Hello,

We build 1/10 scale crawlers and need a waterproof digital micro servo to shift their two-speed gearboxes and work their differential locks. The servos we buy now die after a few stream crossings. We would take 30,000 a year and can pay 12 euros each ex works, with lead and plug.

At 7.4 V it must give 0.275 N m at stall and turn at 600 degrees a second unloaded. Our rods pull on a horn 10 mm from the axis. It should hold 0.08 N m for minutes on end. We need at least 110 degrees of working travel. Even if the electronics fail, the horn must not go more than 100 degrees either side of centre. Slack at the horn should stay under 1.5 degrees.

It drops into a plate with a window of 22.8 x 12.8 mm and two screws at 28 mm centres, each in a rubber bush 4 mm across. Over its mounting ears it may be 33 mm long, and 32 mm high including the output. The underside stands on the gearbox lid, so the lead must not need room below it. With the lead, 18 g is the limit.

Horns have the standard 25-tooth, 5.9 mm spline and an M3 x 6 screw through a 1.5 mm web. Our fitters press them on with up to 40 N. The receiver supplies 4.8 to 7.4 V and no more than 1 A per channel. The command is a pulse with its centre at 1520 microseconds, at up to 330 Hz. The lead is 300 mm long and ends in the usual three-way socket at 2.54 mm pitch.

The cars drive through mud and go under: half a metre of water for ten minutes should do no harm. Our workshop would like to open the servo, dry it and grease it again without destroying it.

Regards,
Purchasing, model car division

# The design

**234:1 inside a 12.5 mm wide case**

I start from the motor, because price and current narrow it quickly. A coreless motor would be stronger for its size, but it costs several times as much as a brushed iron-core one, and 12 euros has to pay for the whole servo. An iron-core can of 8 x 10 x 12 mm runs at 24,500 rpm on 7.4 V and stalls at 2.1 mN m and 0.8 A, inside the 1 A allowed. For 600 degrees a second it needs 24,500 x 6 / 600 = 245:1.

Three stages would need 6.3:1 each. A 7-tooth pinion then wants a 44-tooth wheel, which at module 0.3, the finest hob in the shop, is 13.2 mm across and wider than the case. So there are four stages. With 27 teeth on the first wheel they would make 243:1 and 606 degrees a second, but the shaft seal slows the motor by about 3 per cent, which leaves 588. I therefore give that wheel 26 teeth. The stages are 7:26, 7:33, 9:31 and 8:31, together 234:1. On separate axes in a row, their centre distances of 5.1, 6, 6 and 6 mm add up to 23.1 mm, more than the case is long. I fold the train instead. The bottom and top gears turn on one fixed pin, and the centre gear idles on the output axis. Motor to output is now 11.1 mm.

The motor stands upright under a deck, with its pinion above. Lying down, its 12 mm plus a 9.5 mm position sensor would take 21.5 mm of a cavity 20.5 mm long, and it would need an angled gear as well. Upright, it leaves room for the sensor and a control board beside it.

At stall the train must deliver 0.275 N m plus about 0.01 for the shaft seal. The motor offers 0.0021 x 234 = 0.49 N m, so an efficiency of 0.58 is enough, or 0.873 per mesh.

Leaving the seal's small share aside, the last mesh carries 0.275 / 0.00477 = 58 N over 2.65 mm of tooth. That bends an output tooth to about 58 / (2.65 x 0.3) x 2.5 = 180 MPa, which rules out plastic gears. Brass would stand the bending, but its flanks would keep flowing at stall, and the output gear would weigh about 2 g more and use up the mass margin. I choose 7075-T6 aluminium, driven by a pinion of 42CrMo4 steel. The flanks see about 1070 MPa at stall and 610 MPa at a steady 0.09 N m. 7075 begins to bed in at about 900, so repeated stalls will mark it a little. That stays open: if the slack grows too far, the teeth must be longer. The other gears are brass. Between centre pinion and top wheel it sees about 820 MPa at stall and keeps flowing above about 720, so this pair must become steel.

Pinions this small need a positive profile shift: seven teeth are undercut below about 0.59, and mine have 0.6. The 26-tooth wheel has a shift of -0.05, which sets its axis 5.1 mm from the motor's. On average 1.16 pairs of teeth are then in contact, and one pair still hands over to the next with the axes 0.05 mm too far apart. A hob cannot run out against a wheel, so each compound gear is a hobbed pinion, its teeth turned down to stubs at one end, with a hobbed wheel pressed on. The bottom and centre wheels have reamed round holes. The top wheel carries the most torque and gets a broached, toothed one.

**One output line for horn, sensor and bearings**

The position sensor is a bought potentiometer on the output axis, so no gear slack lies between it and the horn. Its 1.5 mm hardened shaft also carries the centre gear and the lower bearing. It enters the output gear by 2.7 mm of round socket, which takes the bending. Two flats beyond that are a press fit and turn it without play.

The upper bearing has to pass over the 5.9 mm spline, so it is an MR106, 6 x 10 x 2.5 mm. The lower one is a 601X, 1.5 x 6 x 2.5 mm. With 63 N of tooth force and 27.5 N on the horn at their worst angle, the lower bearing sees about 39 N, or 36 N once the centre gear's opposing push is counted, against a static rating of 98 N. The upper one sees about 88 N, which I must confirm with its supplier. The 39 N acts about 4.6 mm from the socket and bends the potentiometer's shaft to 180 / 0.33 = 545 MPa.

The lower bearing locates the output. A push on the horn runs down the potentiometer's shaft into that bearing and the deck, past the gears. The upper bearing slides in the cover, so closing the case preloads neither bearing.

The 1 mm gear pin works hardest. The 63 N acts 1.5 mm from the upper of two sockets 5.9 mm apart, so it bends to about 70 / 0.098 = 710 MPa. It is therefore a hardened dowel.

For the end stops, a second 1 mm dowel sticks out of the output shaft and meets two faces in the cover at 90 degrees each way. At stall it presses with 0.275 / 0.0037 = 74 N on plastic. The controller therefore commands only 65 degrees each way, and the stops are for faults.

**A case that keeps a stream out**

The case is three mouldings in PA6-GF30: bottom cover, middle case with the deck, and gear cover with the ears. Milled aluminium would shed heat better, but machining three intricate parts 30,000 times does not fit 12 euros. If the three moulds cost 25,000 euros together, my own guess, that is 0.83 euros a servo in the first year.

Moulding asks for walls of about 1.1 mm and 0.5 degrees of draft. In the tools for the middle case and the gear cover I keep the bores that set gear centres on one side, so that the parting cannot shift them. A rim on the middle case locates the gear cover with 0.02 mm of play. Closed holes in the ears would make them 28 + 4.1 + 2 x 1.2 = 34.5 mm long, so the slots are open at the ends.

Welding the joints would seal well but prevent opening. I use two silicone gaskets, 0.7 mm high and squeezed to 0.5 by a hard stop, and four 1.4 x 18 screws from below that cut more than 4 mm of thread in the gear cover. Each head squeezes an O-ring. The output has an O-ring of 0.7 mm cord, squeezed 25 per cent.

The lead is a ribbon bonded into a pressed silicone grommet. It turns toward the end of the case inside a notch 2.2 mm high, so that nothing should stand below the underside.

**Wiring and assembly**

The board is clamped between fences on the bottom cover and ledges in the middle case. The potentiometer's legs are soldered straight into it, and two short wires go to the motor.

The motor is glued and the potentiometer pressed in under the deck. The lower bearing and gear pin follow from above, then the bottom, centre and top gears with grease. The output gear already carries its bearing, stop pin and O-ring when it is pressed onto the flats, with an anvil behind the potentiometer's shaft. Gear cover, board, bottom cover and screws follow. The plug is crimped on last, because the bottom cover has to run along the lead. A die-cut label goes on the roof.

For drying and greasing, four screws free the gear cover. Changing the gears is factory work: the output gear has to come off its press fit, and the board covers the place for the anvil.

**Against the brief**

- Stall torque 0.275 N m: to be tested; it needs an efficiency of 0.285 / (0.0021 x 234) = 0.58.
- Speed 600 degrees a second: to be tested. The ratio gives 24,500 x 6 / 234 = 628, or 609 with the seal's 0.01 N m. Still to be checked is the seal's real drag, since half as much again would use up that margin.
- Holding 0.08 N m: to be tested for heat. At 0.09 N m the motor draws 0.26 A and makes 0.6 W in a sealed plastic case. The controller cuts a stall back to that after two seconds.
- Working travel of 110 degrees: met, the stops leave 180 degrees and the controller commands 130. Limit of 100 degrees: to be tested. The stops stand at 90, but a fast run into them loads the plastic with more than the 74 N of a stall. That blow is still to be worked out.
- Slack under 1.5 degrees: to be tested; tooth and bore play add up to about 1 degree, and axes 0.05 mm too far apart at the last mesh add 0.5. That distance needs a closer tolerance.
- Window and screws: met, body 22.5 x 12.5 mm in 22.8 x 12.8, slots 4.1 mm at 28 mm centres.
- Length 33 mm: met, 29.7. Height 32 mm: met, 28.9.
- Lead within the underside: not shown. It clears by only 0.05 mm with the lead bent to a radius of 2.7 mm, and nothing in the notch holds that bend; a clip there must.
- Mass 18 g: met, 16 g.
- Spline and horn screw: met, 25 teeth on 5.9 mm, 5 mm of thread for 4.5 mm of screw. Horn push of 40 N: missed on paper. It loads the lower bearing along its axis, and the 98 N rating is for a sideways load. Small bearings usually take a quarter of that endways, 25 N, so this one must be larger unless its supplier allows 40.
- Supply of 4.8 to 7.4 V, lead of 300 mm and three-way plug at 2.54 mm: met as specified. Current under 1 A: met at stall, 0.8 A; to be tested in a reversal at full speed, which can draw nearly twice that unless the controller brakes the motor first. The controller therefore shorts the motor until it has all but stopped before driving it the other way, which keeps the draw close to the 0.8 A of a stall but makes reversals a little slower. Pulse: to be tested with the controller's firmware, which isn't in the model yet.
- Half a metre of water: to be tested. The pilot hole of the horn screw runs into the stop pin's hole, where 1.7 mm of press fit is the only barrier. The pin must go in with a sealant.
- Opening for drying and grease: met for the gear room. To open the board's side, the grommet's barb has to go back through its slot unharmed, which is to be tested.
- 12 euros: not costed; quotes are still needed. The moulded case, brushed motor and bought bearings and dowels serve it.

design.py (build123d, millimetres) builds the pieces and their assembly, and ends with product, the parts list, where each made piece names the folder of its shop programs. Its other words: bodies: what moves as one, the first standing still; joins: how the copies of a body hold; joints: a tree, each at 0 in the pose drawn; stops: copies that meet at the end of a range; couples: gears, screws, belts and cables; cables: drawn only; order: each copy with the way it comes from, and how far; show: about six seconds of the product at work; yearly: how many are made in a year; spec: the ratings, loads, sizes and flows of such a product; drives: what moves each axis; tools: tool points with their payload.

FILE: design.py
"""Waterproof digital micro servo: one output axis, four spur meshes, 234:1, 0.275 N m and 600 degrees a second at 7.4 V."""

import math
from collections import namedtuple

from build123d import *


# Heights are measured from the underside of the bottom cover; x runs from the motor end to the output end.
case_l, case_w, corner_r = 22.5, 12.5, 1.5
draft = 0.5
blend = 0.2
gasket_gap, gasket_w = 0.5, 0.6  # the lip inside each gasket is the hard stop of its joint
gasket_t, gasket_h, gasket_hug = 0.5, 0.7, 0.03  # stretched onto its lip and squeezed 29 %, it spreads to 0.63 and is then flush with the case
bottom_top, middle_top = 4.0, 13.7
middle_z, deck_z = bottom_top + gasket_gap, middle_top + gasket_gap

# Gear cover
tab_span, tab_z, tab_t, tab_r = 29.7, 15.6, 2.4, 1.8
slot_pitch, slot_d = 28.0, 4.1
ejector_d, ejector_x, ejector_y, ejector_depth = 2.0, 13.1, 4.2, 0.05
shoulder_z = 21.2
turret_x0, turret_x, turret_r = -11.1, 4.9, 1.9
roof_z, roof_slope, roof_chamfer, roof_blend = 23.6, 9, 1.3, 0.6  # roof_z: over the middle of the case
crest_z, crest_r = 24.4, 10
boss_d, lobe_d, lobe_blend, boss_z, boss_blend = 9.5, 3.0, 1.5, 25.0, 0.3
shaft_hole = 6.1
label_l, label_w, label_t, label_r, label_x, label_gap = 6.0, 8.0, 0.1, 0.6, -5.9, 0.15
roof_t, room_x0, room_r, room_chamfer = 1.1, -10.0, 5.2, 0.55
housing_d, housing_x, pin_boss_d = 11.8, 1.2, 2.6

# Case screws
screw_dx, screw_dy = 19.3, 9.3
head_d, head_h, cross_l, cross_w = 2.5, 0.6, 1.4, 0.35
recess_r, recess_h = 2.05, 0.85
screw_d, screw_l, screw_pitch, screw_thread, shank_d = 1.4, 18, 0.45, 5.0, 1.2
screw_hole, pilot_d, pilot_spare, post_d, channel_w = 1.5, 1.15, 0.8, 3.0, 1.2
screw_cord, screw_gland_d, screw_gland_h = 0.4, 2.2, 0.31  # face seal: the head squeezes it 22 %, wherever the screw stands in its hole
screw_spots = [(sx * screw_dx / 2, sy * screw_dy / 2) for sx in (-1, 1) for sy in (-1, 1)]

# Bottom cover
notch_x, notch_w, notch_h, notch_mouth, cheek_x = 8.2, 4.5, 2.2, 6.0, 9.3
dimple_d, dimple_depth, pip_d, pip_h = 1.8, 0.2, 0.7, 0.15
floor_t, tray_l, tray_w = 1.0, 20.5, 10.3
rib_t, rib_h, rib_xs = 0.7, 0.5, (1.6, 4.8)
fence_t, fence_x0, fence_x1, fence_crush = 0.85, -0.85, 8.05, 0.04  # locate the middle case, and clamp the board against its ledges
relief_x0, relief_x1, relief_h = 1.6, 7.2, 1.4  # room for the parts under the board

# Middle case, inside
deck_t, bay_w, bay_x0, bay_x1, bay_z = 0.8, 10.1, -1.0, 10.05, 9.1
well_z = 13.9  # the floor of the gear room
rim_t, rim_h, rim_x0, rim_end_w, rim_play = 0.7, 0.7, -8.0, 6.0, 0.02
rim_low_x, rim_low_h = 2.0, 0.4  # the rim is lower under the centre wheel
core_d, core_x, core_y = 2.0, 0.1, 3.9
ledge_l, ledge_w, ledge_xs = 0.8, 0.5, (1.0, 7.8)  # the second pair runs into the screw posts
thrust_d, thrust_h, lower_boss_d = 1.7, 0.15, 7.6
play, lead_in = 0.05, 0.15

# Gears: 20 degree involute; thin is what the backlash takes off a tooth, z0 to z1 the length of the teeth.
# Each gear is drawn resting on its thrust face. Wheels pass each other with 0.2 to 0.25: more than the end float and their tilt.
Gear = namedtuple("Gear", "teeth shift thin tip_d z0 z1")
module = 0.3
pressure_angle, backlash, end_float = 20, 0.02, 0.15
anodise = 0.01  # the output gear's coat: half of it grows out of each flank, so its teeth are cut thinner by it
motor_pinion = Gear(7, 0.6, 0, 2.95, 14.0, 15.1)
bottom_wheel = Gear(26, -0.048, backlash, 8.37, well_z + thrust_h, 14.55)
bottom_pinion = Gear(7, 0.6, 0, 2.95, bottom_wheel.z0, 15.6)
centre_wheel = Gear(33, -0.6, backlash, 10.14, 14.8, 15.5)
centre_pinion = Gear(9, 0.5, 0, 3.55, centre_wheel.z0, 17.0)
top_wheel = Gear(31, -0.5, backlash, 9.6, 15.75, 16.95)
# The last mesh, steel on aluminium, is shifted out to work at 23.6 degrees. Its flanks bear 610 MPa at the rated torque and 1070 MPa at stall;
# 7075 begins to bed in at 900 and stays elastic after that up to 1160, the pinion's steel up to 1340.
top_pinion = Gear(8, 0.55, 0, 3.25, top_wheel.z0, 19.8)
output_wheel = Gear(31, 0, backlash + anodise, 9.9, centre_pinion.z1 + end_float, 19.9)
bottom_seat_d, centre_seat_d, top_seat_d, seat_lead = 2.4, 2.95, 2.7, 0.1  # teeth turned down to chamfered stubs that drive the wheel
centre_foot = (2.2, centre_pinion.z0 - well_z)  # diameter and height; it stands on the lower bearing's inner ring
top_foot = (thrust_d, top_pinion.z0 - bottom_pinion.z1)  # it stands on the bottom pinion, inside the teeth
grip, running, slip = 0.02, 0.03, 0.01  # press, running and locating fit; a pinion is reamed before its wheel is pressed on and closes the bore a little
pin_grip, pinion_grip = 0.015, 0.01  # stop pin and motor shaft in reamed metal
ring_grip = 0.005  # bearings' inner rings, k5
seat_grip, socket_grip = 0.04, 0.01  # lower bearing, potentiometer's ears and gear pin in plastic
pin_d, pin_l, pin_z, pin_spare = 1.0, 10, 12.3, 0.2  # ISO 8734

# Axes
output_x = 5.2
pin_x = output_x - module * (bottom_pinion.teeth + centre_wheel.teeth) / 2
motor_x = pin_x - module * (motor_pinion.teeth + bottom_wheel.teeth + 1) / 2  # the shifts of this mesh set its axes half a module further apart, and it works at 24.2 degrees
travel = 90  # each way to the stops

# Output shaft. The lower bearing locates it: a push on the horn goes from the socket's step through the potentiometer's shaft into that bearing,
# past the gears and the potentiometer's body. The upper bearing floats in the cover, so closing the case presses on nothing.
spline_teeth, spline_d, spline_root_d, spline_land, spline_top = 25, 5.9, 5.3, 0.08, 28.9  # standard 25T horn spline, V serration
spline_face_d, spline_chamfer = 5.25, 0.4
horn_thread, horn_pitch, horn_mouth = 3.0, 0.5, 3.7  # M3 horn screw
horn_depth, horn_drill_depth, drill_angle = 5.0, 5.75, 140
collar_d = 6.8
upper_bore, upper_od, upper_w, upper_z, upper_float = 6.0, 10.0, 2.5, output_wheel.z1 + end_float, 0.1  # MR106
lower_bore, lower_od, lower_w = 1.5, 6.0, 2.5  # 601X, static rating 98 N: it carries 36 N at stall
lower_z = well_z - lower_w
stop_d, stop_l, stop_z, stop_reach = 1.0, 6, 23.15, 4.2  # ISO 8734; it crosses under the horn thread and plugs its own hole
stop_spare = 0.35  # room behind the stop pin, so that the longest pin of its standard goes in to its reach
track_d, track_top, throat_d, throat_h = 8.6, 23.8, 6.45, 0.25  # the throat leads the O-ring into the bore
shaft_ring_d, shaft_cord, gland_d, gland_z0, gland_z1 = 5.0, 0.7, 5.05, 24.0, 24.9  # groove in the shaft: squeezed 25 %, filled to 81 %
socket_depth = 2.7  # round, and takes the bending
key_flat, key_l, key_depth, key_drill_depth = 1.2, 1.0, 3.9, 4.7  # two flats beyond it, a press fit, turn the potentiometer without play; the pilot's end takes the broach's chips

# Motor, potentiometer and board
motor_d, motor_flats, motor_l, motor_shaft_d, motor_gap = 10.0, 8.0, 12.0, 1.0, 0.1
nose_d, nose_h, tail_d, tail_h = 3.0, 0.7, 4.0, 0.8
tag_x, tag_y, tag_t, tag_w = 2.9, 2.2, 0.2, 0.9
motor_z = well_z - deck_t
pot_d, pot_h, pot_z, pot_gap, pot_bush_d, pot_bush_h = 9.5, 2.4, lower_z - deck_t, 0.1, 3.0, 0.5
ear_l, ear_w, ear_h, ear_y, cheek_t = 1.4, 0.8, 1.4, 4.25, 0.8
pot_foot_d, pot_foot_h, pot_foot_y, pot_foot_gap = 1.2, 0.6, 3.9, 0.2  # its feet clear the board, which bears on the ledges alone
leg_x, leg_pitch, leg_d, leg_tail = 1.7, 1.6, 0.5, 0.5
board_t, board_gap, board_r = 0.8, 0.15, 0.6
board_z = pot_z - pot_h - pot_foot_h - pot_foot_gap - board_t
pad_drill, motor_pad_x, lead_pad_x, lead_pad_pitch = 0.7, 0.2, 9.05, 1.25

# Lead. The ribbon is bonded into the grommet, whose head takes a pull; its barb and the middle case's end wall, which bears on the head, take a push.
wire_d, wire_pitch, wire_web, motor_wire_d, lead_x = 0.9, 0.95, 0.3, 0.6, 9.4  # the lead is a ribbon of three wires
grommet_z, grommet_wall, grommet_squeeze, grommet_neck, grommet_ear = 2.8, 0.5, 0.1, 0.8, 0.5  # grommet_z: the underside of its wall
barb_h, barb_out, barb_land, grommet_mouth = 0.6, 0.2, 0.2, 0.2
grommet_head = middle_z + play - grommet_z - grommet_neck
coil_r, coil_turns, coil_rise, coil_bearing, lead_turn_r, lead_run = 6.5, 6.25, 1.0, 51, 4.5, 8.6  # 300 of lead lie coiled behind the case
plug_l, plug_w, plug_h, plug_pitch, crimp_depth = 14.0, 7.9, 2.6, 2.54, 3.0  # receiver socket, three pins at 2.54

ON = (Align.CENTER, Align.CENTER, Align.MIN)
UNDER = (Align.CENTER, Align.CENTER, Align.MAX)


def level(z, base=0.0):
    """The level plane at height z of the servo, for a piece whose origin lies at height base."""
    return Plane.XY.offset(z - base)


def roof_plane(base=0.0, x=0.0, under=0.0):
    """The sloping roof, or a plane parallel to it inside the cover."""
    slope = math.radians(roof_slope)
    return Plane((x, 0, roof_z + x * math.tan(slope) - base), (math.cos(slope), 0, math.sin(slope)), (-math.sin(slope), 0, math.cos(slope))).offset(-under)


def polar(r, angle):
    return r * math.cos(angle), r * math.sin(angle)


def root_d(gear):
    return module * (gear.teeth - 2.5 + 2 * gear.shift)


def half_tooth(gear, r, thinner=0.0):
    """Half the angle that a tooth spans at radius r."""
    alpha, pitch_r = math.radians(pressure_angle), module * gear.teeth / 2
    beta = math.acos(min(pitch_r * math.cos(alpha) / r, 1))
    thickness = module * (math.pi / 2 + 2 * gear.shift * math.tan(alpha)) - gear.thin - thinner
    return thickness / (2 * pitch_r) + math.tan(alpha) - alpha - math.tan(beta) + beta


def teeth_sketch(gear):
    """Involute teeth, the first one on +x."""
    root, tip, step = root_d(gear) / 2, gear.tip_d / 2, 2 * math.pi / gear.teeth
    start = max(root, module * gear.teeth / 2 * math.cos(math.radians(pressure_angle)))
    flank = [(r, half_tooth(gear, r)) for r in (start, (start + tip) / 2, tip)]
    foot, edges = flank[0][1], []
    for k in range(gear.teeth):
        up, down = ([polar(r, k * step + side * half) for r, half in flank] for side in (-1, 1))
        edges += [Edge.make_three_point_arc(*up), Edge.make_three_point_arc(up[2], polar(tip, k * step), down[2]), Edge.make_three_point_arc(*down[::-1])]
        gap = [polar(root, k * step + foot), polar(root, (k + 0.5) * step), polar(root, (k + 1) * step - foot)]
        if start - root > 0.03:
            edges += [Edge.make_line(down[0], gap[0]), Edge.make_three_point_arc(*gap), Edge.make_line(gap[2], polar(start, (k + 1) * step - foot))]
        else:
            edges.append(Edge.make_three_point_arc(down[0], gap[1], polar(start, (k + 1) * step - foot)))
    return Face(Wire(edges))


def seat_outline(pinion, seat_d):
    """Corners of the toothed hole that grips a pinion's stub teeth."""
    inner, outer, step = root_d(pinion) / 2 + play, (seat_d - grip) / 2, 2 * math.pi / pinion.teeth
    tooth = [(inner, -1), (outer, -1), (outer, 1), (inner, 1)]
    return [polar(r, k * step + side * half_tooth(pinion, r, thinner=grip)) for k in range(pinion.teeth) for r, side in tooth]


def stadium(x0, centre_x, r, corner):
    """A plan that is square with rounded corners at x0 and half round about centre_x."""
    with BuildSketch() as plan:
        with BuildLine():
            Polyline((centre_x, r), (x0, r), (x0, -r), (centre_x, -r))
            ThreePointArc((centre_x, -r), (centre_x + r, 0), (centre_x, r))
        make_face()
        fillet(plan.vertices().group_by(Axis.X)[0], corner)
    return plan.sketch


def corner_fill(r, spots):
    """Round posts about the screws, each filled out to its corner of the case."""
    reach = 2 * case_w
    with BuildSketch() as fill:
        for x, y in spots:
            with Locations((x + math.copysign(reach / 4 - r, x), y + math.copysign(reach / 4 - r, y))):
                RectangleRounded(reach / 2, reach / 2, r)
    return fill.sketch


def motor_outline(gap=0.0):
    with BuildSketch() as outline:
        Circle(motor_d / 2 + gap)
        Rectangle(motor_flats + 2 * gap, 2 * motor_d, mode=Mode.INTERSECT)
    return outline.sketch


def screw_channels():
    """Slots that open the two screw holes at the motor end to the motor's pocket, where no wall fits between them."""
    with BuildSketch() as channels:
        for x, y in screw_spots[:2]:
            way = math.degrees(math.atan2(-y, motor_x - x))
            with Locations(Location((x, y), way)):
                Rectangle(post_d / 2 + channel_w, channel_w, align=(Align.MIN, Align.CENTER))
    return channels.sketch


def make_gear_cover():
    base = deck_z
    with BuildPart() as turret:
        with BuildSketch(level(tab_z, base)):
            add(stadium(turret_x0, turret_x, case_w / 2, turret_r))
        extrude(amount=crest_z - tab_z, taper=draft)
        split(bisect_by=roof_plane(base), keep=Keep.BOTTOM)
        fillet(turret.edges().filter_by(Axis.Y).sort_by(Axis.Z)[-1], crest_r)
        chamfer([e for e in turret.edges() if e.center().Z > tab_z - base and abs(e.tangent_at(0.5).Z) < 0.3 and (abs(e.center().Y) > 1 or abs(e.center().X) > case_l / 2 - 1)], roof_chamfer)
        fillet([e for e in turret.edges() if e.center().Z > tab_z - base and abs(e.tangent_at(0.5).Z) < 0.3 and (abs(e.center().Y) > 1 or abs(e.center().X) > case_l / 2 - 3)], roof_blend)

    with BuildPart() as room:
        with BuildSketch(level(deck_z, base)):
            add(stadium(room_x0, output_x, room_r, 1.0))
        extrude(amount=boss_z - deck_z, taper=draft)
        split(bisect_by=roof_plane(base, under=roof_t), keep=Keep.BOTTOM)
        chamfer(room.faces().filter_by(roof_plane())[0].edges(), room_chamfer)
        with BuildSketch(level(deck_z, base)):  # screw bosses
            add(corner_fill(post_d / 2, screw_spots[:2]))
        extrude(amount=boss_z - deck_z, taper=-draft, mode=Mode.SUBTRACT)
        with BuildSketch(level(upper_z, base)):  # bearing housing and pin boss
            with Locations((output_x, 0)):
                Circle(housing_d / 2)
            with Locations((pin_x, 0)):
                Circle(pin_boss_d / 2)
            with Locations((housing_x, 0)):
                Rectangle(case_l, 2 * case_w, align=(Align.MIN, Align.CENTER))
        extrude(amount=boss_z - upper_z, taper=-draft, mode=Mode.SUBTRACT)

    with BuildPart() as cover:
        with BuildSketch(level(tab_z, base)):
            RectangleRounded(case_l, case_w, corner_r)
        extrude(amount=shoulder_z - tab_z, taper=draft)
        fillet(cover.edges().group_by(Axis.Z)[-1], blend)
        split(bisect_by=Plane.YZ.offset(turret_x - 1))
        add(turret.part)
        fillet(cover.edges(Select.NEW).filter_by_position(Axis.Z, shoulder_z - base - slip, boss_z), blend)
        with BuildSketch(level(tab_z, base)):  # skirt
            RectangleRounded(case_l, case_w, corner_r)
        extrude(amount=deck_z - tab_z)

        with BuildPart() as tabs:
            with BuildSketch(level(tab_z, base)):
                RectangleRounded(tab_span, case_w, tab_r)
            extrude(amount=tab_t, taper=draft)
            with Locations(level(tab_z + tab_t, base)):
                with GridLocations(slot_pitch, 1, 2, 1):
                    Hole(slot_d / 2)
            fillet([e for e in tabs.edges() if e.length < tab_t + 0.1 and abs(e.center().Y) < slot_d / 2 and abs(e.tangent_at(0.5).Z) > 0.9 and abs(e.center().X) > slot_pitch / 2], 1.5 * blend)
            fillet(tabs.edges().group_by(Axis.Z)[-1], blend)
        with Locations(level(tab_z, base)):
            with GridLocations(2 * ejector_x, 2 * ejector_y, 2, 2):
                Cylinder(ejector_d / 2, ejector_depth, align=ON, mode=Mode.SUBTRACT)

        with BuildPart() as boss:
            with BuildSketch(level(boss_z, base)) as keyhole:
                with Locations((output_x, 0)):
                    Circle(boss_d / 2)
                SlotCenterPoint((pin_x + lobe_d / 2, 0), (pin_x, 0), lobe_d)
                fillet([v for v in keyhole.vertices() if pin_x + 0.5 < v.X < output_x and abs(v.Y) > 1], lobe_blend)
            extrude(amount=roof_z - roof_t - boss_z)
            fillet(boss.edges().group_by(Axis.Z)[-1], blend)
        fillet(cover.edges(Select.NEW), boss_blend)

        with BuildSketch(roof_plane(base, label_x)):  # seat of the label
            RectangleRounded(label_l + 2 * label_gap, label_w + 2 * label_gap, label_r + label_gap)
        extrude(amount=-label_t, mode=Mode.SUBTRACT)

        add(room.part, mode=Mode.SUBTRACT)
        with BuildSketch(Plane.XZ.shift_origin((output_x, 0, -base))):  # bearing seat and the bore that the O-ring seals in
            seat_r, seat_top = (upper_od + slip) / 2, upper_z + upper_w + upper_float
            Polygon((0, upper_z), (seat_r + lead_in, upper_z), (seat_r, upper_z + 2 * lead_in), (seat_r, seat_top), (track_d / 2, seat_top),
                    (track_d / 2, seat_top + lead_in), (throat_d / 2, seat_top + lead_in), (throat_d / 2, track_top),
                    (shaft_hole / 2, track_top + throat_h), (shaft_hole / 2, boss_z), (0, boss_z), align=None)
        revolve(axis=Axis((output_x, 0, 0), (0, 0, 1)), mode=Mode.SUBTRACT)
        with BuildSketch(level(seat_top, base)):  # track of the stop pin: its two ends are the stops
            with Locations((output_x, 0)):
                Circle(track_d / 2)
            with Locations((output_x - stop_d / 2, 0)):
                Rectangle(case_l, case_l, align=(Align.MIN, Align.CENTER), mode=Mode.INTERSECT)
        extrude(amount=track_top - seat_top, mode=Mode.SUBTRACT)
        thrust_z = top_pinion.z1 + end_float
        with Locations((pin_x, 0, thrust_z - base)):  # thrust face of the top gear
            Cylinder(thrust_d / 2, upper_z - thrust_z, align=ON)
        with Locations(Location((pin_x, 0, thrust_z - base), (180, 0, 0))):
            CounterSinkHole(pin_d / 2, pin_d / 2 + lead_in, pin_z + pin_l + pin_spare - thrust_z)
        with Locations(*[Location((x, y, 0), (180, 0, 0)) for x, y in screw_spots]):
            CounterSinkHole(pilot_d / 2, screw_hole / 2, recess_h + screw_l + pilot_spare - deck_z, 60)
    return cover.part


def make_middle_case():
    base = middle_z
    with BuildPart() as case:
        with BuildSketch():
            RectangleRounded(case_l, case_w, corner_r)
        extrude(amount=middle_top - base, taper=draft)
        with BuildSketch(level(middle_top, base)):  # gasket lip and deck
            RectangleRounded(case_l - 2 * gasket_w, case_w - 2 * gasket_w, corner_r - gasket_w)
        extrude(amount=gasket_gap)

        rim_r, end_x = room_r - rim_play, room_x0 + rim_play
        with BuildPart() as rim:  # locates the gear cover
            with BuildSketch(level(deck_z, base)):
                add(stadium(-case_l, output_x, rim_r, 1))
                add(stadium(-case_l - 2, output_x, rim_r - rim_t, 1), mode=Mode.SUBTRACT)
                split(bisect_by=Plane.YZ.offset(rim_low_x - rim_t))
            extrude(amount=rim_low_h)
            chamfer(rim.edges().group_by(Axis.Z)[-1], lead_in)
        with BuildPart() as rails:
            with BuildSketch(level(deck_z, base)):
                with Locations(*[((rim_x0 + rim_low_x) / 2, side * (rim_r - rim_t / 2)) for side in (-1, 1)]):
                    Rectangle(rim_low_x - rim_x0, rim_t)
                with Locations((end_x + rim_t / 2, 0)):
                    Rectangle(rim_t, rim_end_w)
            extrude(amount=rim_h)
            chamfer(rails.edges().group_by(Axis.Z)[-1], lead_in)
        with BuildSketch(level(deck_z, base)):  # the gears' well
            add(stadium(rim_x0, output_x, rim_r - rim_t, 1))
        extrude(amount=well_z - deck_z, mode=Mode.SUBTRACT)
        with Locations((pin_x, 0, well_z - base)):
            Cylinder(thrust_d / 2, thrust_h, align=ON)

        with BuildSketch():  # motor pocket
            with Locations((motor_x, 0)):
                add(motor_outline(motor_gap))
        extrude(amount=motor_z - base, taper=draft, mode=Mode.SUBTRACT)
        with BuildSketch():
            add(screw_channels())
        extrude(amount=motor_z - base, taper=draft, mode=Mode.SUBTRACT)
        with BuildSketch() as bay:  # board bay
            with Locations(((bay_x0 + bay_x1) / 2, 0)):
                RectangleRounded(bay_x1 - bay_x0, bay_w, board_r / 2)
            add(corner_fill(post_d / 2, screw_spots[2:]), mode=Mode.SUBTRACT)
        extrude(amount=bay_z - base, taper=draft, mode=Mode.SUBTRACT)
        with BuildSketch(level(board_z + board_t, base)):  # ledges over the board
            with Locations(*[(x, side * bay_w / 2) for x in ledge_xs for side in (-1, 1)]):
                Rectangle(ledge_l, 2 * ledge_w)
        extrude(amount=bay_z - board_z - board_t)
        with BuildSketch(level(bay_z, base)):  # potentiometer pocket and two cored holes
            with Locations((output_x, 0)):
                Circle(pot_d / 2 + pot_gap)
            with Locations((core_x, core_y), (core_x, -core_y)):
                Circle(core_d / 2)
        extrude(amount=motor_z - bay_z, taper=draft, mode=Mode.SUBTRACT)
        with Locations((output_x, 0, pot_z - base)):
            Cylinder(lower_boss_d / 2, motor_z - pot_z, align=ON)
        with BuildPart() as cheeks:  # the potentiometer's ears are pressed in between straight cheeks, so that it has no play at any depth
            with BuildSketch(level(pot_z, base)):
                with Locations((output_x, 0)):
                    with GridLocations(ear_l - seat_grip + cheek_t, 2 * ear_y, 2, 2):
                        Rectangle(cheek_t, 2 * ear_w + 4 * pot_gap)
            extrude(amount=motor_z - pot_z)
            chamfer(cheeks.edges().filter_by(Axis.Y).group_by(Axis.Z)[0], lead_in)

        with Locations((output_x, 0, well_z - base)):
            CounterBoreHole(pot_bush_d / 2 + pot_gap, (lower_od - seat_grip) / 2, lower_w, well_z - pot_z)
            CounterSinkHole(pot_bush_d / 2 + pot_gap, lower_od / 2 + lead_in, lower_w, 60)
        with Locations(Location((motor_x, 0, motor_z - base), (180, 0, 0))):
            CounterSinkHole((nose_d + slip) / 2, nose_d / 2 + lead_in, deck_t, 90)
        with Locations((pin_x, 0, well_z + thrust_h - base)):
            CounterSinkHole((pin_d - socket_grip) / 2, pin_d / 2 + lead_in, well_z + thrust_h - pin_z)
        with Locations(*screw_spots):
            Cone(screw_hole / 2 + (deck_z - base) * math.tan(math.radians(draft)), screw_hole / 2, deck_z - base, align=ON, mode=Mode.SUBTRACT)
    return case.part


def grommet_section(grow=0.0):
    """The grommet's neck: a wall round the three wires of the lead."""
    with BuildSketch() as section:
        SlotCenterToCenter(2 * wire_pitch, wire_d + 2 * (grommet_wall + grow), rotation=90)
    return section.sketch


def make_bottom_cover():
    with BuildPart() as cover:
        with BuildSketch(level(bottom_top)):
            RectangleRounded(case_l, case_w, corner_r)
        extrude(amount=-bottom_top, taper=draft)
        fillet(cover.edges().group_by(Axis.Z)[0], blend)
        with BuildSketch(level(bottom_top)):  # gasket lip
            RectangleRounded(case_l - 2 * gasket_w, case_w - 2 * gasket_w, corner_r - gasket_w)
        extrude(amount=gasket_gap)

        with BuildPart(mode=Mode.SUBTRACT):  # the tray
            with BuildSketch(level(middle_z)):
                Rectangle(tray_l, tray_w)
            extrude(amount=floor_t - middle_z, taper=draft)
            with BuildSketch(level(middle_z)):
                add(corner_fill(post_d / 2, screw_spots))
            extrude(amount=-middle_z, taper=-draft, mode=Mode.SUBTRACT)
            with BuildSketch(level(middle_z)):
                with Locations((motor_x, 0)):
                    add(motor_outline(motor_gap))
            extrude(amount=floor_t - middle_z, taper=draft)
            with BuildSketch(level(middle_z)):
                add(screw_channels())
            extrude(amount=recess_h + floor_t - middle_z)
            with BuildSketch():
                add(corner_fill(recess_r + floor_t, screw_spots))
            extrude(amount=recess_h + floor_t, mode=Mode.SUBTRACT)
            with Locations((notch_x - floor_t, 0, 0)):
                Box(case_l, notch_w + 2 * floor_t, grommet_z + grommet_neck, align=(Align.MIN, Align.CENTER, Align.MIN), mode=Mode.SUBTRACT)
        with BuildSketch(level(floor_t)):  # floor ribs
            with Locations(*[(x, 0) for x in rib_xs]):
                Rectangle(rib_t, tray_w)
            with Locations((motor_x, 0)):
                Rectangle(notch_x - floor_t - motor_x, rib_t, align=(Align.MIN, Align.CENTER))
                Circle(tail_d / 2 + 0.5, mode=Mode.SUBTRACT)
        extrude(amount=rib_h)
        with BuildPart() as fences:
            with BuildSketch(level(floor_t)):
                with Locations(((fence_x0 + fence_x1) / 2, 0)):
                    with GridLocations(1, bay_w - fence_t - 2 * play, 1, 2):
                        Rectangle(fence_x1 - fence_x0, fence_t)
            extrude(amount=board_z + fence_crush - floor_t, taper=draft)
            with BuildSketch(level(board_z - relief_h)):
                with Locations(((relief_x0 + relief_x1) / 2, 0)):
                    Rectangle(relief_x1 - relief_x0, case_w)
            extrude(amount=relief_h + fence_crush, taper=-draft, mode=Mode.SUBTRACT)
            chamfer(fences.edges().group_by(Axis.Z)[-1], lead_in)
        with BuildSketch(level(floor_t)):  # below the joint the fences run into the wall and the screw posts
            with Locations((fence_x0, bay_w / 2 - play - fence_t)):
                Rectangle(screw_dx / 2 - fence_x0, fence_t + gasket_w, align=(Align.MIN, Align.MIN))
            mirror(about=Plane.XZ)
        extrude(amount=middle_z - floor_t, dir=(0, 0, 1), taper=draft)

        with BuildSketch():
            add(corner_fill(recess_r, screw_spots))
            with Locations((cheek_x, 0)):
                Rectangle(case_w, case_w, align=(Align.MIN, Align.CENTER))
        extrude(amount=recess_h, mode=Mode.SUBTRACT)
        with Locations(*[Location((x, y, recess_h), (180, 0, 0)) for x, y in screw_spots]):
            CounterBoreHole(screw_hole / 2, screw_gland_d / 2, screw_gland_h, middle_z)
        with BuildSketch():  # way out for the lead, which widens toward the end
            with Locations((notch_x, 0)):
                RectangleRounded(case_w, notch_w, 0.5, align=(Align.MIN, Align.CENTER))
            Polygon((cheek_x, -notch_w / 2), (case_l / 2, -notch_mouth / 2), (case_l / 2, notch_mouth / 2), (cheek_x, notch_w / 2), align=None)
        extrude(amount=notch_h, mode=Mode.SUBTRACT)
        with BuildSketch(level(notch_h)):  # slot for the grommet's barb
            with Locations((lead_x, 0)):
                RectangleRounded(2 * (lead_x - notch_x), notch_w, 0.5)
        extrude(amount=grommet_z - notch_h, mode=Mode.SUBTRACT)
        with BuildSketch(level(grommet_z)):
            with Locations((lead_x, 0)):
                add(grommet_section(-grommet_squeeze))
        extrude(amount=grommet_neck, mode=Mode.SUBTRACT)
        with BuildSketch():
            Circle(dimple_d / 2)
        extrude(amount=dimple_depth, mode=Mode.SUBTRACT)
        with Locations((0, 0, dimple_depth)):
            Cylinder(pip_d / 2, pip_h, align=UNDER)
    return cover.part


def make_gasket():
    inset = gasket_w + gasket_hug
    with BuildPart() as gasket:
        with BuildSketch():
            for edge, mode in ((inset - gasket_t, Mode.ADD), (inset, Mode.SUBTRACT)):
                RectangleRounded(case_l - 2 * edge, case_w - 2 * edge, corner_r - edge, mode=mode)
        extrude(amount=gasket_h / 2, both=True)
        fillet([*gasket.edges().group_by(Axis.Z)[0], *gasket.edges().group_by(Axis.Z)[-1]], blend)
    return gasket.part


def ribbon_section():
    """The ribbon's own section, which leaves no way between its wires."""
    with BuildSketch() as section:
        with GridLocations(1, wire_pitch, 1, 3):
            Circle(wire_d / 2)
        Rectangle(wire_web, 2 * wire_pitch)
    return section.sketch


def make_grommet():
    with BuildPart() as grommet:
        with BuildSketch():  # barb
            add(grommet_section(barb_out))
        extrude(amount=-barb_h)
        chamfer(grommet.edges().group_by(Axis.Z)[0], barb_h - barb_land - play)
        with BuildSketch():
            add(grommet_section())
        extrude(amount=grommet_neck)
        with BuildSketch(level(grommet_neck)):
            across = wire_d + 2 * grommet_wall
            with Locations((-grommet_ear / 2, 0)):
                RectangleRounded(across + grommet_ear, across + 2 * wire_pitch + 2 * grommet_ear, grommet_ear)
        extrude(amount=grommet_head)
        with BuildSketch(level(-barb_h)):
            add(ribbon_section())
        extrude(amount=barb_h + grommet_neck + grommet_head, mode=Mode.SUBTRACT)
        with BuildSketch(level(-barb_h)):  # the mouth leads the ribbon in, and lets it bend
            add(grommet_section(grommet_mouth - grommet_wall))
        extrude(amount=barb_h - barb_land, taper=math.degrees(math.atan2(grommet_mouth, barb_h - barb_land - play)), mode=Mode.SUBTRACT)
    return grommet.part


def make_label():
    with BuildPart() as label:
        with BuildSketch():
            RectangleRounded(label_l, label_w, label_r)
        extrude(amount=label_t)
    return label.part


def blank_profile(gear, wheel=None, seat_d=None, foot=None):
    """Diameter and height of a pinion's turned blank, from its lower end up: its foot, the chamfered seat of its wheel, and the teeth."""
    below = [(foot[0], -foot[1]), (foot[0], 0)] if foot else []
    if not wheel:
        return [*below, (gear.tip_d, 0), (gear.tip_d, gear.z1 - gear.z0)]
    shoulder = wheel.z1 - gear.z0
    return [*below, (seat_d - 2 * seat_lead, 0), (seat_d, seat_lead), (seat_d, shoulder), (gear.tip_d, shoulder), (gear.tip_d, gear.z1 - gear.z0)]


def pinion(gear, bore, wheel=None, seat_d=None, foot=None):
    """A hobbed pinion. Where its wheel sits, the teeth are turned down to stubs."""
    with BuildPart() as part:
        extrude(teeth_sketch(gear), gear.z1 - gear.z0, dir=(0, 0, 1))
        if wheel:
            with BuildSketch(Plane.XZ):
                seat = [(d / 2, z) for d, z in blank_profile(gear, wheel, seat_d)[:3]]
                Polygon(*seat, (gear.tip_d, seat[-1][1]), (gear.tip_d, 0), align=None)
            revolve(axis=Axis.Z, mode=Mode.SUBTRACT)
        if foot:
            Cylinder(foot[0] / 2, foot[1], align=UNDER)
        Hole(bore / 2)
        chamfer(part.edges().filter_by(GeomType.CIRCLE).filter_by(lambda e: abs(e.radius - bore / 2) < 1e-6).sort_by(Axis.Z)[0], seat_lead)
    return part.part


def wheel(gear, seat_d, toothed_for=None):
    """A hobbed wheel that is pressed onto the stub teeth of its pinion. They grip a reamed hole as a knurl does; a toothed hole takes more torque."""
    with BuildPart() as part:
        extrude(teeth_sketch(gear), gear.z1 - gear.z0, dir=(0, 0, 1))
        with BuildSketch():
            if toothed_for:
                Polygon(*seat_outline(toothed_for, seat_d), align=None)
            else:
                Circle((seat_d - grip) / 2)
        extrude(amount=gear.z1 - gear.z0, mode=Mode.SUBTRACT)
    return part.part


def make_motor_pinion():
    return pinion(motor_pinion, motor_shaft_d - pinion_grip)


def make_bottom_pinion():
    return pinion(bottom_pinion, pin_d + running, bottom_wheel, bottom_seat_d)


def make_centre_pinion():
    return pinion(centre_pinion, lower_bore + running, centre_wheel, centre_seat_d, centre_foot)


def make_top_pinion():
    return pinion(top_pinion, pin_d + running, top_wheel, top_seat_d, top_foot)


def make_bottom_wheel():
    return wheel(bottom_wheel, bottom_seat_d)


def make_centre_wheel():
    return wheel(centre_wheel, centre_seat_d)


def make_top_wheel():
    return wheel(top_wheel, top_seat_d, top_pinion)


def shaft_profile():
    """Diameter and height of the output shaft, from the top of the spline down to its wheel."""
    journal_top, journal_d = upper_z + upper_w, upper_bore + ring_grip
    return [(spline_face_d, spline_top), (spline_d, spline_top - spline_chamfer), (spline_d, journal_top + play), (journal_d, journal_top - lead_in),
            (journal_d, upper_z), (collar_d, upper_z), (collar_d, output_wheel.z1)]


def spline_gap(k):
    """Corners of the spline's V gap number k, anticlockwise from one crest to the next."""
    step, tip, root = 2 * math.pi / spline_teeth, spline_d / 2, spline_root_d / 2
    crest, floor = (step - spline_land / tip) / 2, spline_land / root / 2
    return [polar(r, (k + 0.5) * step + half) for r, half in ((tip, -crest), (root, -floor), (root, floor), (tip, crest))]


def key_outline():
    """Corners of the double-flat hole for the potentiometer's shaft. Its ends clear the shaft; only the flats grip."""
    r, half = (lower_bore + slip) / 2, (key_flat - grip) / 2
    end = [polar(r, math.asin(half / r) * k / 4) for k in range(-4, 5)]
    return end + [(-x, -y) for x, y in end]


def make_output_gear():
    base = output_wheel.z0
    with BuildPart() as gear:
        with BuildSketch(Plane.XZ.shift_origin((0, 0, -base))):
            Polygon((0, output_wheel.z1), *[(d / 2, z) for d, z in shaft_profile()[::-1]], (0, spline_top), align=None)
        revolve(axis=Axis.Z)
        with BuildSketch(level(gland_z0, base)):  # O-ring groove, in which the serration runs out
            Circle(spline_d)
            Circle(gland_d / 2, mode=Mode.SUBTRACT)
        extrude(amount=gland_z1 - gland_z0, mode=Mode.SUBTRACT)
        with BuildSketch(level(gland_z1, base)):
            Circle(spline_d)
            Polygon(*[corner for k in range(spline_teeth) for corner in spline_gap(k)], align=None, mode=Mode.SUBTRACT)
        extrude(amount=spline_top - gland_z1, mode=Mode.SUBTRACT)
        extrude(teeth_sketch(output_wheel), output_wheel.z1 - base, dir=(0, 0, 1))
        with Locations(level(spline_top, base)):
            CounterSinkHole(horn_thread / 2, horn_mouth / 2, horn_depth, 90)
            Hole((horn_thread - horn_pitch) / 2, horn_drill_depth)
        with Locations(Location((0, 0, 0), (180, 0, 0))):  # socket of the potentiometer's shaft
            CounterSinkHole((lower_bore + slip) / 2, lower_bore / 2 + lead_in, socket_depth, 90)
            Hole((key_flat - play) / 2, key_drill_depth)
        with BuildSketch(level(socket_depth)):
            Polygon(*key_outline(), align=None)
        extrude(amount=key_depth - socket_depth, mode=Mode.SUBTRACT)
        with Locations(Plane((stop_reach - stop_l - stop_spare, 0, stop_z - base), z_dir=(1, 0, 0))):
            Cylinder((stop_d - pin_grip) / 2, stop_l + stop_spare, align=ON, mode=Mode.SUBTRACT)
    return gear.part


def ring(inner_d, outer_d, width):
    with BuildPart() as part:
        Cylinder(outer_d / 2, width, align=ON)
        Hole(inner_d / 2)
        chamfer(part.edges().filter_by(GeomType.CIRCLE), 0.08)
    return part.part


def make_upper_bearing_inner():
    return ring(upper_bore, upper_bore + 1.0, upper_w)


def make_upper_bearing_outer():
    return ring(upper_bore + 1.1, upper_od, upper_w)


def make_lower_bearing_inner():
    return ring(lower_bore, lower_bore + 1.2, lower_w)


def make_lower_bearing_outer():
    with BuildPart() as part:
        add(ring(lower_bore + 1.3, lower_od, lower_w))
        with Locations((0, 0, 0), (0, 0, lower_w)):  # balls and cage, which lie below the faces
            Cylinder(lower_od / 2 - 0.6, 0.2, mode=Mode.SUBTRACT)
    return part.part


def dowel(d, length):
    with BuildPart() as part:
        Cylinder(d / 2, length, align=ON)
        chamfer(part.edges().filter_by(GeomType.CIRCLE), d / 10)
    return part.part


def make_gear_pin():
    return dowel(pin_d, pin_l)


def make_stop_pin():
    return dowel(stop_d, stop_l)


def o_ring(bore, cord):
    with BuildPart() as part:
        Torus((bore + cord) / 2, cord / 2)
    return part.part


def make_shaft_o_ring():
    return o_ring(shaft_ring_d, shaft_cord)


def make_screw_o_ring():
    return o_ring(screw_d, screw_cord)


def make_case_screw():
    with BuildPart() as screw:
        Cylinder(head_d / 2, head_h, align=ON)
        fillet(screw.edges().sort_by(Axis.Z)[-1], 0.75 * head_h)
        Cylinder(shank_d / 2, screw_l, align=UNDER)
        with Locations((0, 0, -screw_l)):  # rolled thread
            Cylinder(screw_d / 2, screw_thread, align=ON)
        chamfer(screw.edges().sort_by(Axis.Z)[0], blend)
        for turn in (0, 90):  # cross recess
            with BuildSketch(Plane.XZ.rotated((0, 0, turn))):
                Polygon((-cross_l / 2, head_h), (-cross_w / 2, 0), (cross_w / 2, 0), (cross_l / 2, head_h), align=None)
            extrude(amount=cross_w / 2, both=True, mode=Mode.SUBTRACT)
    return screw.part


def make_motor():
    can_l = motor_l - tail_h
    with BuildPart() as motor:
        extrude(motor_outline(), -can_l)
        fillet(motor.edges().group_by(Axis.Z)[-1], 0.4)
        Cylinder(nose_d / 2, nose_h, align=ON)
        with Locations((0, 0, -can_l)):
            Cylinder(tail_d / 2, tail_h, align=UNDER)
            with Locations((tag_x, -tag_y), (tag_x, tag_y)):
                Box(tag_t, tag_w, tail_h, align=UNDER)
        with Locations((0, 0, nose_h)):
            Hole(motor_shaft_d / 2 + 0.02, can_l + nose_h)
    return motor.part


def make_motor_shaft():
    with BuildPart() as shaft:
        with Locations((0, 0, tail_h + play - motor_l)):
            add(dowel(motor_shaft_d, motor_l - tail_h - play + motor_pinion.z1 - motor_z))
    return shaft.part


def make_potentiometer():
    with BuildPart() as pot:
        Cylinder(pot_d / 2, pot_h, align=UNDER)
        chamfer(pot.edges().filter_by(GeomType.CIRCLE), lead_in / 2)
        Cylinder(pot_bush_d / 2, pot_bush_h, align=ON)
        with GridLocations(1, 2 * ear_y, 1, 2):
            Box(ear_l, ear_w, ear_h, align=ON)
        chamfer(pot.edges().filter_by(Axis.Y).group_by(Axis.Z)[-1], blend)
        with Locations((0, -pot_foot_y, -pot_h), (0, pot_foot_y, -pot_h)):
            Cylinder(pot_foot_d / 2, pot_foot_h, align=UNDER)
        with Locations((leg_x - output_x, 0, -pot_h)):
            with GridLocations(1, leg_pitch, 1, 3):
                Cylinder(leg_d / 2, pot_foot_h + pot_foot_gap + board_t + leg_tail, align=UNDER)
        Hole(lower_bore / 2 + 0.02)
    return pot.part


def make_potentiometer_shaft():
    step = output_wheel.z0 + socket_depth - pot_z
    with BuildPart() as shaft:
        with Locations((0, 0, -pot_h)):  # its tail lies open at the back, for an anvil
            add(dowel(lower_bore, pot_h + step + key_l))
        with Locations((0, 0, lower_z - pot_z)):  # seat of the lower bearing
            Cylinder((lower_bore + ring_grip) / 2, lower_w, align=ON)
        with BuildSketch(Plane.YZ.shift_origin((0, 0, step))):  # two flats, each with a lead-in
            half = key_flat / 2
            Polygon((half, 0), (lower_bore, 0), (lower_bore, key_l), (half - seat_lead, key_l), (half, key_l - 2 * seat_lead), align=None)
            mirror(about=Plane.YZ)
        extrude(amount=lower_bore, both=True, mode=Mode.SUBTRACT)
    return shaft.part


def board_outline():
    with BuildSketch() as outline:
        with Locations(((bay_x0 + bay_x1) / 2, 0)):
            Rectangle(bay_x1 - bay_x0 - 2 * board_gap, bay_w - 2 * board_gap)
        add(corner_fill(post_d / 2 + board_gap, screw_spots[2:]), mode=Mode.SUBTRACT)
        fillet(outline.vertices().group_by(Axis.X)[0], board_r)
    return outline.sketch


motor_pads = [(motor_pad_x, side * tag_y) for side in (-1, 1)]
pot_pads = [(leg_x, k * leg_pitch) for k in (-1, 0, 1)]
lead_pads = [(lead_pad_x, k * lead_pad_pitch) for k in (-1, 0, 1)]


def make_board():
    with BuildPart() as board:
        extrude(board_outline(), board_t)
        with Locations(*motor_pads, *pot_pads, *lead_pads):
            Hole(pad_drill / 2)
    return board.part


def make_plug():
    with BuildPart() as plug:
        Box(plug_l, plug_w, plug_h, align=(Align.MIN, Align.CENTER, Align.MIN))
        chamfer(plug.edges().filter_by(Axis.X).group_by(Axis.Z)[-1], 0.6)  # keyed: it enters the receiver one way only
        for x, size, depth in ((0, 1.6, crimp_depth), (plug_l, 0.9, 6.0)):  # wires in, pins in
            with Locations((x, 0, plug_h / 2)):
                with GridLocations(1, plug_pitch, 1, 3):
                    Box(2 * depth, size, size, mode=Mode.SUBTRACT)
        with Locations((plug_l / 2, 0, plug_h)):  # windows of the contacts' latches
            with GridLocations(1, plug_pitch, 1, 3):
                Box(2.5, 1.4, 0.5, align=UNDER, mode=Mode.SUBTRACT)
    return plug.part


def step_from(spot, r, angle, z):
    x, y = polar(r, math.radians(angle))
    return spot[0] + x, spot[1] + y, z


def heading(angle, climb=0.0):
    return (*polar(1, math.radians(angle)), climb)


bend_r, lying = 3 * wire_d, wire_d / 2 + play
turn_centre = (lead_x + bend_r, lead_turn_r)
coil_centre = step_from(step_from(turn_centre, lead_run, coil_bearing, 0), coil_r - lead_turn_r, coil_bearing + 90, 0)
plug_spot = step_from(coil_centre, coil_r + plug_w / 2 + 2, coil_bearing + 90, 0)


def lead_wire(k):
    """One wire of the lead, k = -1, 0 or 1: from its pad through the grommet, out of the notch, round the coil and into the plug."""
    y, down = k * wire_pitch, (0, 0, -1)
    way = [((*lead_pads[k + 1], board_z), down), ((lead_x, y, middle_z), down), ((lead_x, y, lying + bend_r), down), ((lead_x + bend_r, y, lying), (1, 0, 0)),
           (step_from(turn_centre, lead_turn_r - y, coil_bearing - 90, lying), heading(coil_bearing))]
    for quarter in range(round(4 * coil_turns) + 1):
        angle = coil_bearing + 90 * quarter
        way.append((step_from(coil_centre, coil_r - y, angle - 90, lying + coil_rise * quarter / 4), heading(angle, coil_rise / (2 * math.pi * coil_r) * bool(quarter))))
    mouth = step_from(plug_spot, k * plug_pitch, coil_bearing - 90, plug_h / 2)
    way += [(step_from(mouth, depth, coil_bearing + 180, plug_h / 2), heading(coil_bearing + 180)) for depth in (0, crimp_depth)]
    return [["case", *point] for point in way]


def motor_wire(side):
    z, r = motor_z - motor_l + motor_wire_d / 2, motor_pad_x - motor_x - tag_x - tag_t / 2
    return [["case", (motor_x + tag_x + tag_t / 2, side * tag_y, z), (1, 0, 0)], ["case", (motor_pad_x, side * tag_y, z + r), (0, 0, 1)], ["case", (motor_pad_x, side * tag_y, board_z), (0, 0, 1)]]


def meshed(angle, gear, mate, toward):
    """The angle at which mate stands in mesh with gear; toward is the direction from gear to mate."""
    return toward + 180 + 180 / mate.teeth - (angle - toward) * gear.teeth / mate.teeth

top_angle = meshed(0, output_wheel, top_pinion, 180)
centre_angle = meshed(top_angle, top_wheel, centre_pinion, 0)
bottom_angle = meshed(centre_angle, centre_wheel, bottom_pinion, 180)
motor_angle = meshed(bottom_angle, bottom_wheel, motor_pinion, 180)

if __name__ == "__main__":
    gasket, screw, screw_seal = make_gasket(), make_case_screw(), make_screw_o_ring()
    assembly = Compound(children=[
        Location((0, 0, 0)) * make_bottom_cover(),  # Bottom cover-1
        Location((0, 0, middle_z)) * make_middle_case(),  # Middle case-1
        Location((0, 0, deck_z)) * make_gear_cover(),  # Gear cover-1
        *[Location((0, 0, z + gasket_gap / 2)) * gasket for z in (bottom_top, middle_top)],  # Gasket
        roof_plane(x=label_x, under=label_t).location * make_label(),  # Label-1
        *[Location((x, y, recess_h), (180, 0, 0)) * screw for x, y in screw_spots],  # Case screw
        *[Location((x, y, recess_h + screw_gland_h / 2)) * screw_seal for x, y in screw_spots],  # Screw O-ring
        Location((lead_x, 0, grommet_z)) * make_grommet(),  # Grommet-1
        Location((0, 0, board_z)) * make_board(),  # Board-1
        Location((motor_x, 0, motor_z)) * make_motor(),  # Motor-1
        Location((motor_x, 0, motor_z)) * make_motor_shaft(),  # Motor shaft-1
        Location((motor_x, 0, motor_pinion.z0), motor_angle) * make_motor_pinion(),  # Motor pinion-1
        Location((pin_x, 0, pin_z)) * make_gear_pin(),  # Gear pin-1
        Location((pin_x, 0, bottom_wheel.z0), bottom_angle) * make_bottom_wheel(),  # Bottom wheel-1
        Location((pin_x, 0, bottom_pinion.z0), bottom_angle) * make_bottom_pinion(),  # Bottom pinion-1
        Location((output_x, 0, centre_wheel.z0), centre_angle) * make_centre_wheel(),  # Centre wheel-1
        Location((output_x, 0, centre_pinion.z0), centre_angle) * make_centre_pinion(),  # Centre pinion-1
        Location((pin_x, 0, top_wheel.z0), top_angle) * make_top_wheel(),  # Top wheel-1
        Location((pin_x, 0, top_pinion.z0), top_angle) * make_top_pinion(),  # Top pinion-1
        Location((output_x, 0, output_wheel.z0)) * make_output_gear(),  # Output gear-1
        Location((output_x + stop_reach - stop_l, 0, stop_z), (0, 90, 0)) * make_stop_pin(),  # Stop pin-1
        Location((output_x, 0, (gland_z0 + gland_z1) / 2)) * make_shaft_o_ring(),  # Shaft O-ring-1
        Location((output_x, 0, upper_z)) * make_upper_bearing_inner(),  # Upper bearing inner-1
        Location((output_x, 0, upper_z)) * make_upper_bearing_outer(),  # Upper bearing outer-1
        Location((output_x, 0, lower_z)) * make_lower_bearing_inner(),  # Lower bearing inner-1
        Location((output_x, 0, lower_z)) * make_lower_bearing_outer(),  # Lower bearing outer-1
        Location((output_x, 0, pot_z)) * make_potentiometer(),  # Potentiometer-1
        Location((output_x, 0, pot_z)) * make_potentiometer_shaft(),  # Potentiometer shaft-1
        Location(plug_spot, coil_bearing + 180) * make_plug(),  # Plug-1
    ])


def made(name, material, finish):
    return {name: {"folder": name.lower().replace(" ", "_"), "material": material, "finish": finish}}


motor_unit = "brushed DC motor 8 x 10 x 12, shaft 1, 7.4 V, 24500 rpm, stall 2.1 mN m at 0.8 A"
pot_unit = "servo potentiometer 9.5 mm, 5k linear, 220 degrees, hardened stainless shaft 1.5 with two flats"
STAGES, UP, DOWN = ("Bottom", "Centre", "Top"), [0, 0, 1], [0, 0, -1]
upper_unit, lower_unit = "ball bearing MR106, 6 x 10 x 2.5", "ball bearing 601X, 1.5 x 6 x 2.5"

product = {
    "name": "Waterproof digital micro servo",
    "yearly": 30000,
    "pieces": {
        **made("Bottom cover", "PA6-GF30", "black plastic"),
        **made("Middle case", "PA6-GF30", "black plastic"),
        **made("Gear cover", "PA6-GF30", "black plastic"),
        **made("Gasket", "silicone", "#0b5a96 rubber"),
        **made("Grommet", "silicone", "black rubber"),
        **made("Label", "PET", "#008cd7 plastic"),
        **made("Board", "FR4", "green plastic"),
        **made("Motor pinion", "brass C360", "brass"),
        **made("Bottom pinion", "brass C360", "brass"),
        **made("Centre pinion", "brass C360", "brass"),
        **made("Top pinion", "alloy steel 42CrMo4", "steel"),
        **made("Bottom wheel", "brass C360", "brass"),
        **made("Centre wheel", "brass C360", "brass"),
        **made("Top wheel", "brass C360", "brass"),
        **made("Output gear", "aluminium 7075-T6", "aluminium"),
        "Case screw": {"bought": "thread-forming pan head screw 1.4 x 18, cross recess, black stainless steel", "material": "stainless steel", "finish": "blackened steel", "grams": 0.2,
                       "threads": [{"male": True, "d": screw_d, "pitch": -screw_pitch, "from": [0, 0, screw_thread - screw_l], "to": [0, 0, -screw_l]}]},
        "Screw O-ring": {"bought": f"ORING {screw_d:g}x{screw_cord:g}", "material": "rubber NBR", "finish": "black rubber"},
        "Shaft O-ring": {"bought": f"ORING {shaft_ring_d:g}x{shaft_cord:g}", "material": "rubber NBR", "finish": "black rubber"},
        "Gear pin": {"bought": f"hardened dowel pin ISO 8734 {pin_d:g} x {pin_l}", "material": "hardened stainless steel", "finish": "steel"},
        "Stop pin": {"bought": f"hardened dowel pin ISO 8734 {stop_d:g} x {stop_l}", "material": "hardened stainless steel", "finish": "steel"},
        "Motor": {"bought": motor_unit, "material": "steel", "finish": "nickel", "grams": 3.8},
        "Motor shaft": {"bought": motor_unit, "material": "stainless steel", "finish": "steel", "grams": 0.1},
        "Potentiometer": {"bought": pot_unit, "material": "plastic", "finish": "green plastic", "grams": 0.5},
        "Potentiometer shaft": {"bought": pot_unit, "material": "hardened stainless steel", "finish": "steel", "grams": 0.17},
        "Upper bearing inner": {"bought": upper_unit, "material": "bearing steel", "finish": "steel", "grams": 0.19},
        "Upper bearing outer": {"bought": upper_unit, "material": "bearing steel", "finish": "steel", "grams": 0.36},
        "Lower bearing inner": {"bought": lower_unit, "material": "bearing steel", "finish": "steel", "grams": 0.07},
        "Lower bearing outer": {"bought": lower_unit, "material": "bearing steel", "finish": "steel", "grams": 0.24},
        "Plug": {"bought": "servo lead, 300 long, 3 x 28 AWG, with keyed plug of 3 crimped sockets at 2.54", "material": "PA6", "finish": "black plastic", "grams": 1.9},  # the mass is that of plug and wires; the wires are drawn under cables
    },
    "bodies": {
        "case": ["Middle case-1"],
        "output": ["Output gear-1", "Stop pin-1", "Upper bearing inner-1", "Lower bearing inner-1", "Potentiometer shaft-1"],
        "top gear": ["Top pinion-1", "Top wheel-1"],
        "centre gear": ["Centre pinion-1", "Centre wheel-1"],
        "bottom gear": ["Bottom pinion-1", "Bottom wheel-1"],
        "rotor": ["Motor shaft-1", "Motor pinion-1"],
    },
    "joins": [
        ["Motor pinion-1", "Motor shaft-1", "press"],
        *[[f"{stage} wheel-1", f"{stage} pinion-1", "press"] for stage in STAGES],
        ["Stop pin-1", "Output gear-1", "press"],
        ["Upper bearing inner-1", "Output gear-1", "press"],  # between the collar and the stop pin
        ["Lower bearing inner-1", "Potentiometer shaft-1", "press"],  # holds 250 N along the shaft
        ["Potentiometer shaft-1", "Output gear-1", "press"],  # on the two flats
        ["Lower bearing outer-1", "Middle case-1", "press"],
        ["Potentiometer-1", "Middle case-1", "press"],  # by its ears
        ["Gear pin-1", "Middle case-1", "press"],  # light: it is shut in between two blind sockets
        ["Grommet-1", "Bottom cover-1", "press"],
        ["Motor-1", "Middle case-1", "glue"],
        ["Label-1", "Gear cover-1", "glue"],
        ["Potentiometer-1", "Board-1", "solder"],
    ],
    "joints": [
        {"name": "output", "type": "hinge", "on": "case", "moves": "output", "at": [output_x, 0, upper_z], "axis": UP, "range": [-travel, travel]},
        {"name": "top gear", "type": "hinge", "on": "case", "moves": "top gear", "at": [pin_x, 0, top_wheel.z1], "axis": UP},
        {"name": "centre gear", "type": "hinge", "on": "case", "moves": "centre gear", "at": [output_x, 0, centre_wheel.z1], "axis": UP},  # it idles on the potentiometer's shaft, which turns about the same axis
        {"name": "bottom gear", "type": "hinge", "on": "case", "moves": "bottom gear", "at": [pin_x, 0, bottom_wheel.z1], "axis": UP},
        {"name": "rotor", "type": "hinge", "on": "case", "moves": "rotor", "at": [motor_x, 0, motor_z], "axis": UP},
    ],
    "stops": [{"joint": "output", "at": side * travel, "between": ["Stop pin-1", "Gear cover-1"]} for side in (-1, 1)],
    "couples": [
        {"follows": "top gear", "drive": "output", "ratio": -output_wheel.teeth / top_pinion.teeth, "between": ["Top pinion-1", "Output gear-1"]},
        {"follows": "centre gear", "drive": "top gear", "ratio": -top_wheel.teeth / centre_pinion.teeth, "between": ["Centre pinion-1", "Top wheel-1"]},
        {"follows": "bottom gear", "drive": "centre gear", "ratio": -centre_wheel.teeth / bottom_pinion.teeth, "between": ["Bottom pinion-1", "Centre wheel-1"]},
        {"follows": "rotor", "drive": "bottom gear", "ratio": -bottom_wheel.teeth / motor_pinion.teeth, "between": ["Motor pinion-1", "Bottom wheel-1"]},
    ],
    # A third of that lasts (0.26 A, 0.6 W of heat); 24500 rpm / 234 gives 628 degrees a second, or 609 against the shaft seal.
    "drives": [{"joint": "output", "by": ["Motor-1", "Motor shaft-1"], "rated": 0.09, "peak": 0.275, "speed": 600, "brake": False}],
    "tools": [{"on": "Output gear-1", "at": [output_x, 0, spline_top], "payload_kg": 2.8}],  # as servos are rated: at stall, on a horn of 10
    # V+: 4.8 to 7.4 V from the receiver, 0.8 A at stall, by the plug and the red and black 28 AWG wires to J1; it feeds the bridge and the regulator.
    # +3V3: regulator U2, 5 mA, for the controller U1, the level shifters and the potentiometer.
    # Motor: bridge Q1 to Q4 (1.7 A) by two 30 AWG wires from J2. Each gate has a pin of its own: it drives either way, with 2 microseconds of dead time, coasts, or shorts the motor to brake it.
    # Potentiometer RV1: its three legs are soldered into the board, the wiper to U1's converter.
    # The controller commands 65 degrees each way as sold, and cuts the 6 W of a stall back to 0.6 W after two seconds.
    # Before it reverses the motor it shorts it until it has all but stopped. Its program is left out
    # Command: 1520 microseconds at centre, up to 330 Hz, by the white wire and R5 to U1. No holding brake and no stop button: the drive stops when V+ is cut.
    "cables": [
        *[{"d": wire_d, "finish": f"{colour} plastic", "through": lead_wire(k)} for k, colour in ((-1, "black"), (0, "red"), (1, "white"))],
        *[{"d": motor_wire_d, "finish": f"{colour} plastic", "through": motor_wire(side)} for side, colour in ((-1, "black"), (1, "red"))],
    ],
    "order": [
        {"put": ["Middle case-1"]},
        {"group": "motor", "steps": [{"put": ["Motor-1", "Motor shaft-1"]}, {"put": ["Motor pinion-1"], "from": UP, "travel": 4}]},  # flush with the shaft's end, which stops the press
        {"put": ["@motor"], "from": DOWN, "travel": 14},
        {"put": ["Potentiometer-1", "Potentiometer shaft-1"], "from": DOWN, "travel": 18},
        {"put": ["Lower bearing inner-1", "Lower bearing outer-1"], "from": UP, "travel": 11},  # the tool bears on both rings; an anvil backs the potentiometer and its shaft
        {"put": ["Gear pin-1"], "from": UP, "travel": 6},
        *[step for stage in STAGES for step in (  # teeth and bores get metal-gear grease, O-rings silicone grease, which isn't drawn
            {"group": f"{stage} gear", "steps": [{"put": [f"{stage} pinion-1"]}, {"put": [f"{stage} wheel-1"], "from": DOWN, "travel": 4}]},
            {"put": [f"@{stage} gear"], "from": UP, "travel": 12})],
        {"group": "output", "steps": [
            {"put": ["Output gear-1"]},
            {"put": ["Upper bearing inner-1", "Upper bearing outer-1"], "from": UP, "travel": 11},
            {"put": ["Stop pin-1"], "from": [1, 0, 0], "travel": 7},  # the press stops at the pin's reach
            {"put": ["Shaft O-ring-1"], "from": UP, "travel": 7}]},
        {"put": ["@output"], "from": UP, "travel": 8},  # onto the flats, with the shaft still on the anvil
        {"put": ["Gasket-2"], "from": UP, "travel": 17},
        {"put": ["Gear cover-1"], "from": UP, "travel": 17},
        # The board comes lacquered, with the two motor wires and the lead, which carries the grommet and has no plug yet.
        # In the upturned case its pads for the potentiometer and the motor's tags lie open to the iron.
        {"put": ["Board-1", "Grommet-1"], "from": DOWN, "travel": 8},
        {"group": "bottom", "steps": [{"put": ["Bottom cover-1"]}, {"put": ["Gasket-1"], "from": UP, "travel": 5}]},
        {"put": ["@bottom"], "from": DOWN, "travel": 8},  # it runs loosely along the lead; a pull on the lead snaps the grommet's barb through
        {"put": [f"Screw O-ring-{k}" for k in range(1, 5)], "from": DOWN, "travel": 4},
        {"put": [f"Case screw-{k}" for k in range(1, 5)], "from": DOWN, "travel": 21},
        {"put": ["Label-1"], "from": UP, "travel": 8},
        {"put": ["Plug-1"], "from": UP, "travel": 8},  # crimped onto the lead last
    ],
    "show": [{"move": {"output": angle}, "seconds": seconds} for angle, seconds in ((65, 1.0), (-65, 1.5), (travel, 1.5), (-travel, 1.5), (0, 1.0))],
    "spec": {"grams": 16, "volts": 7.4, "size": [None, None, spline_top], "mates": [["Output gear-1", "M3"]],
             "loads": [{"joint": "output", "newton_metres": 0.275}, {"on": "Output gear-1", "newtons": 27.5, "way": [0, 1, 0], "at": [output_x, 0, (spline_top + boss_z) / 2]},
                       {"on": "Output gear-1", "newtons": 40, "way": DOWN, "at": [output_x, 0, spline_top]}]},  # a horn is pressed on
}
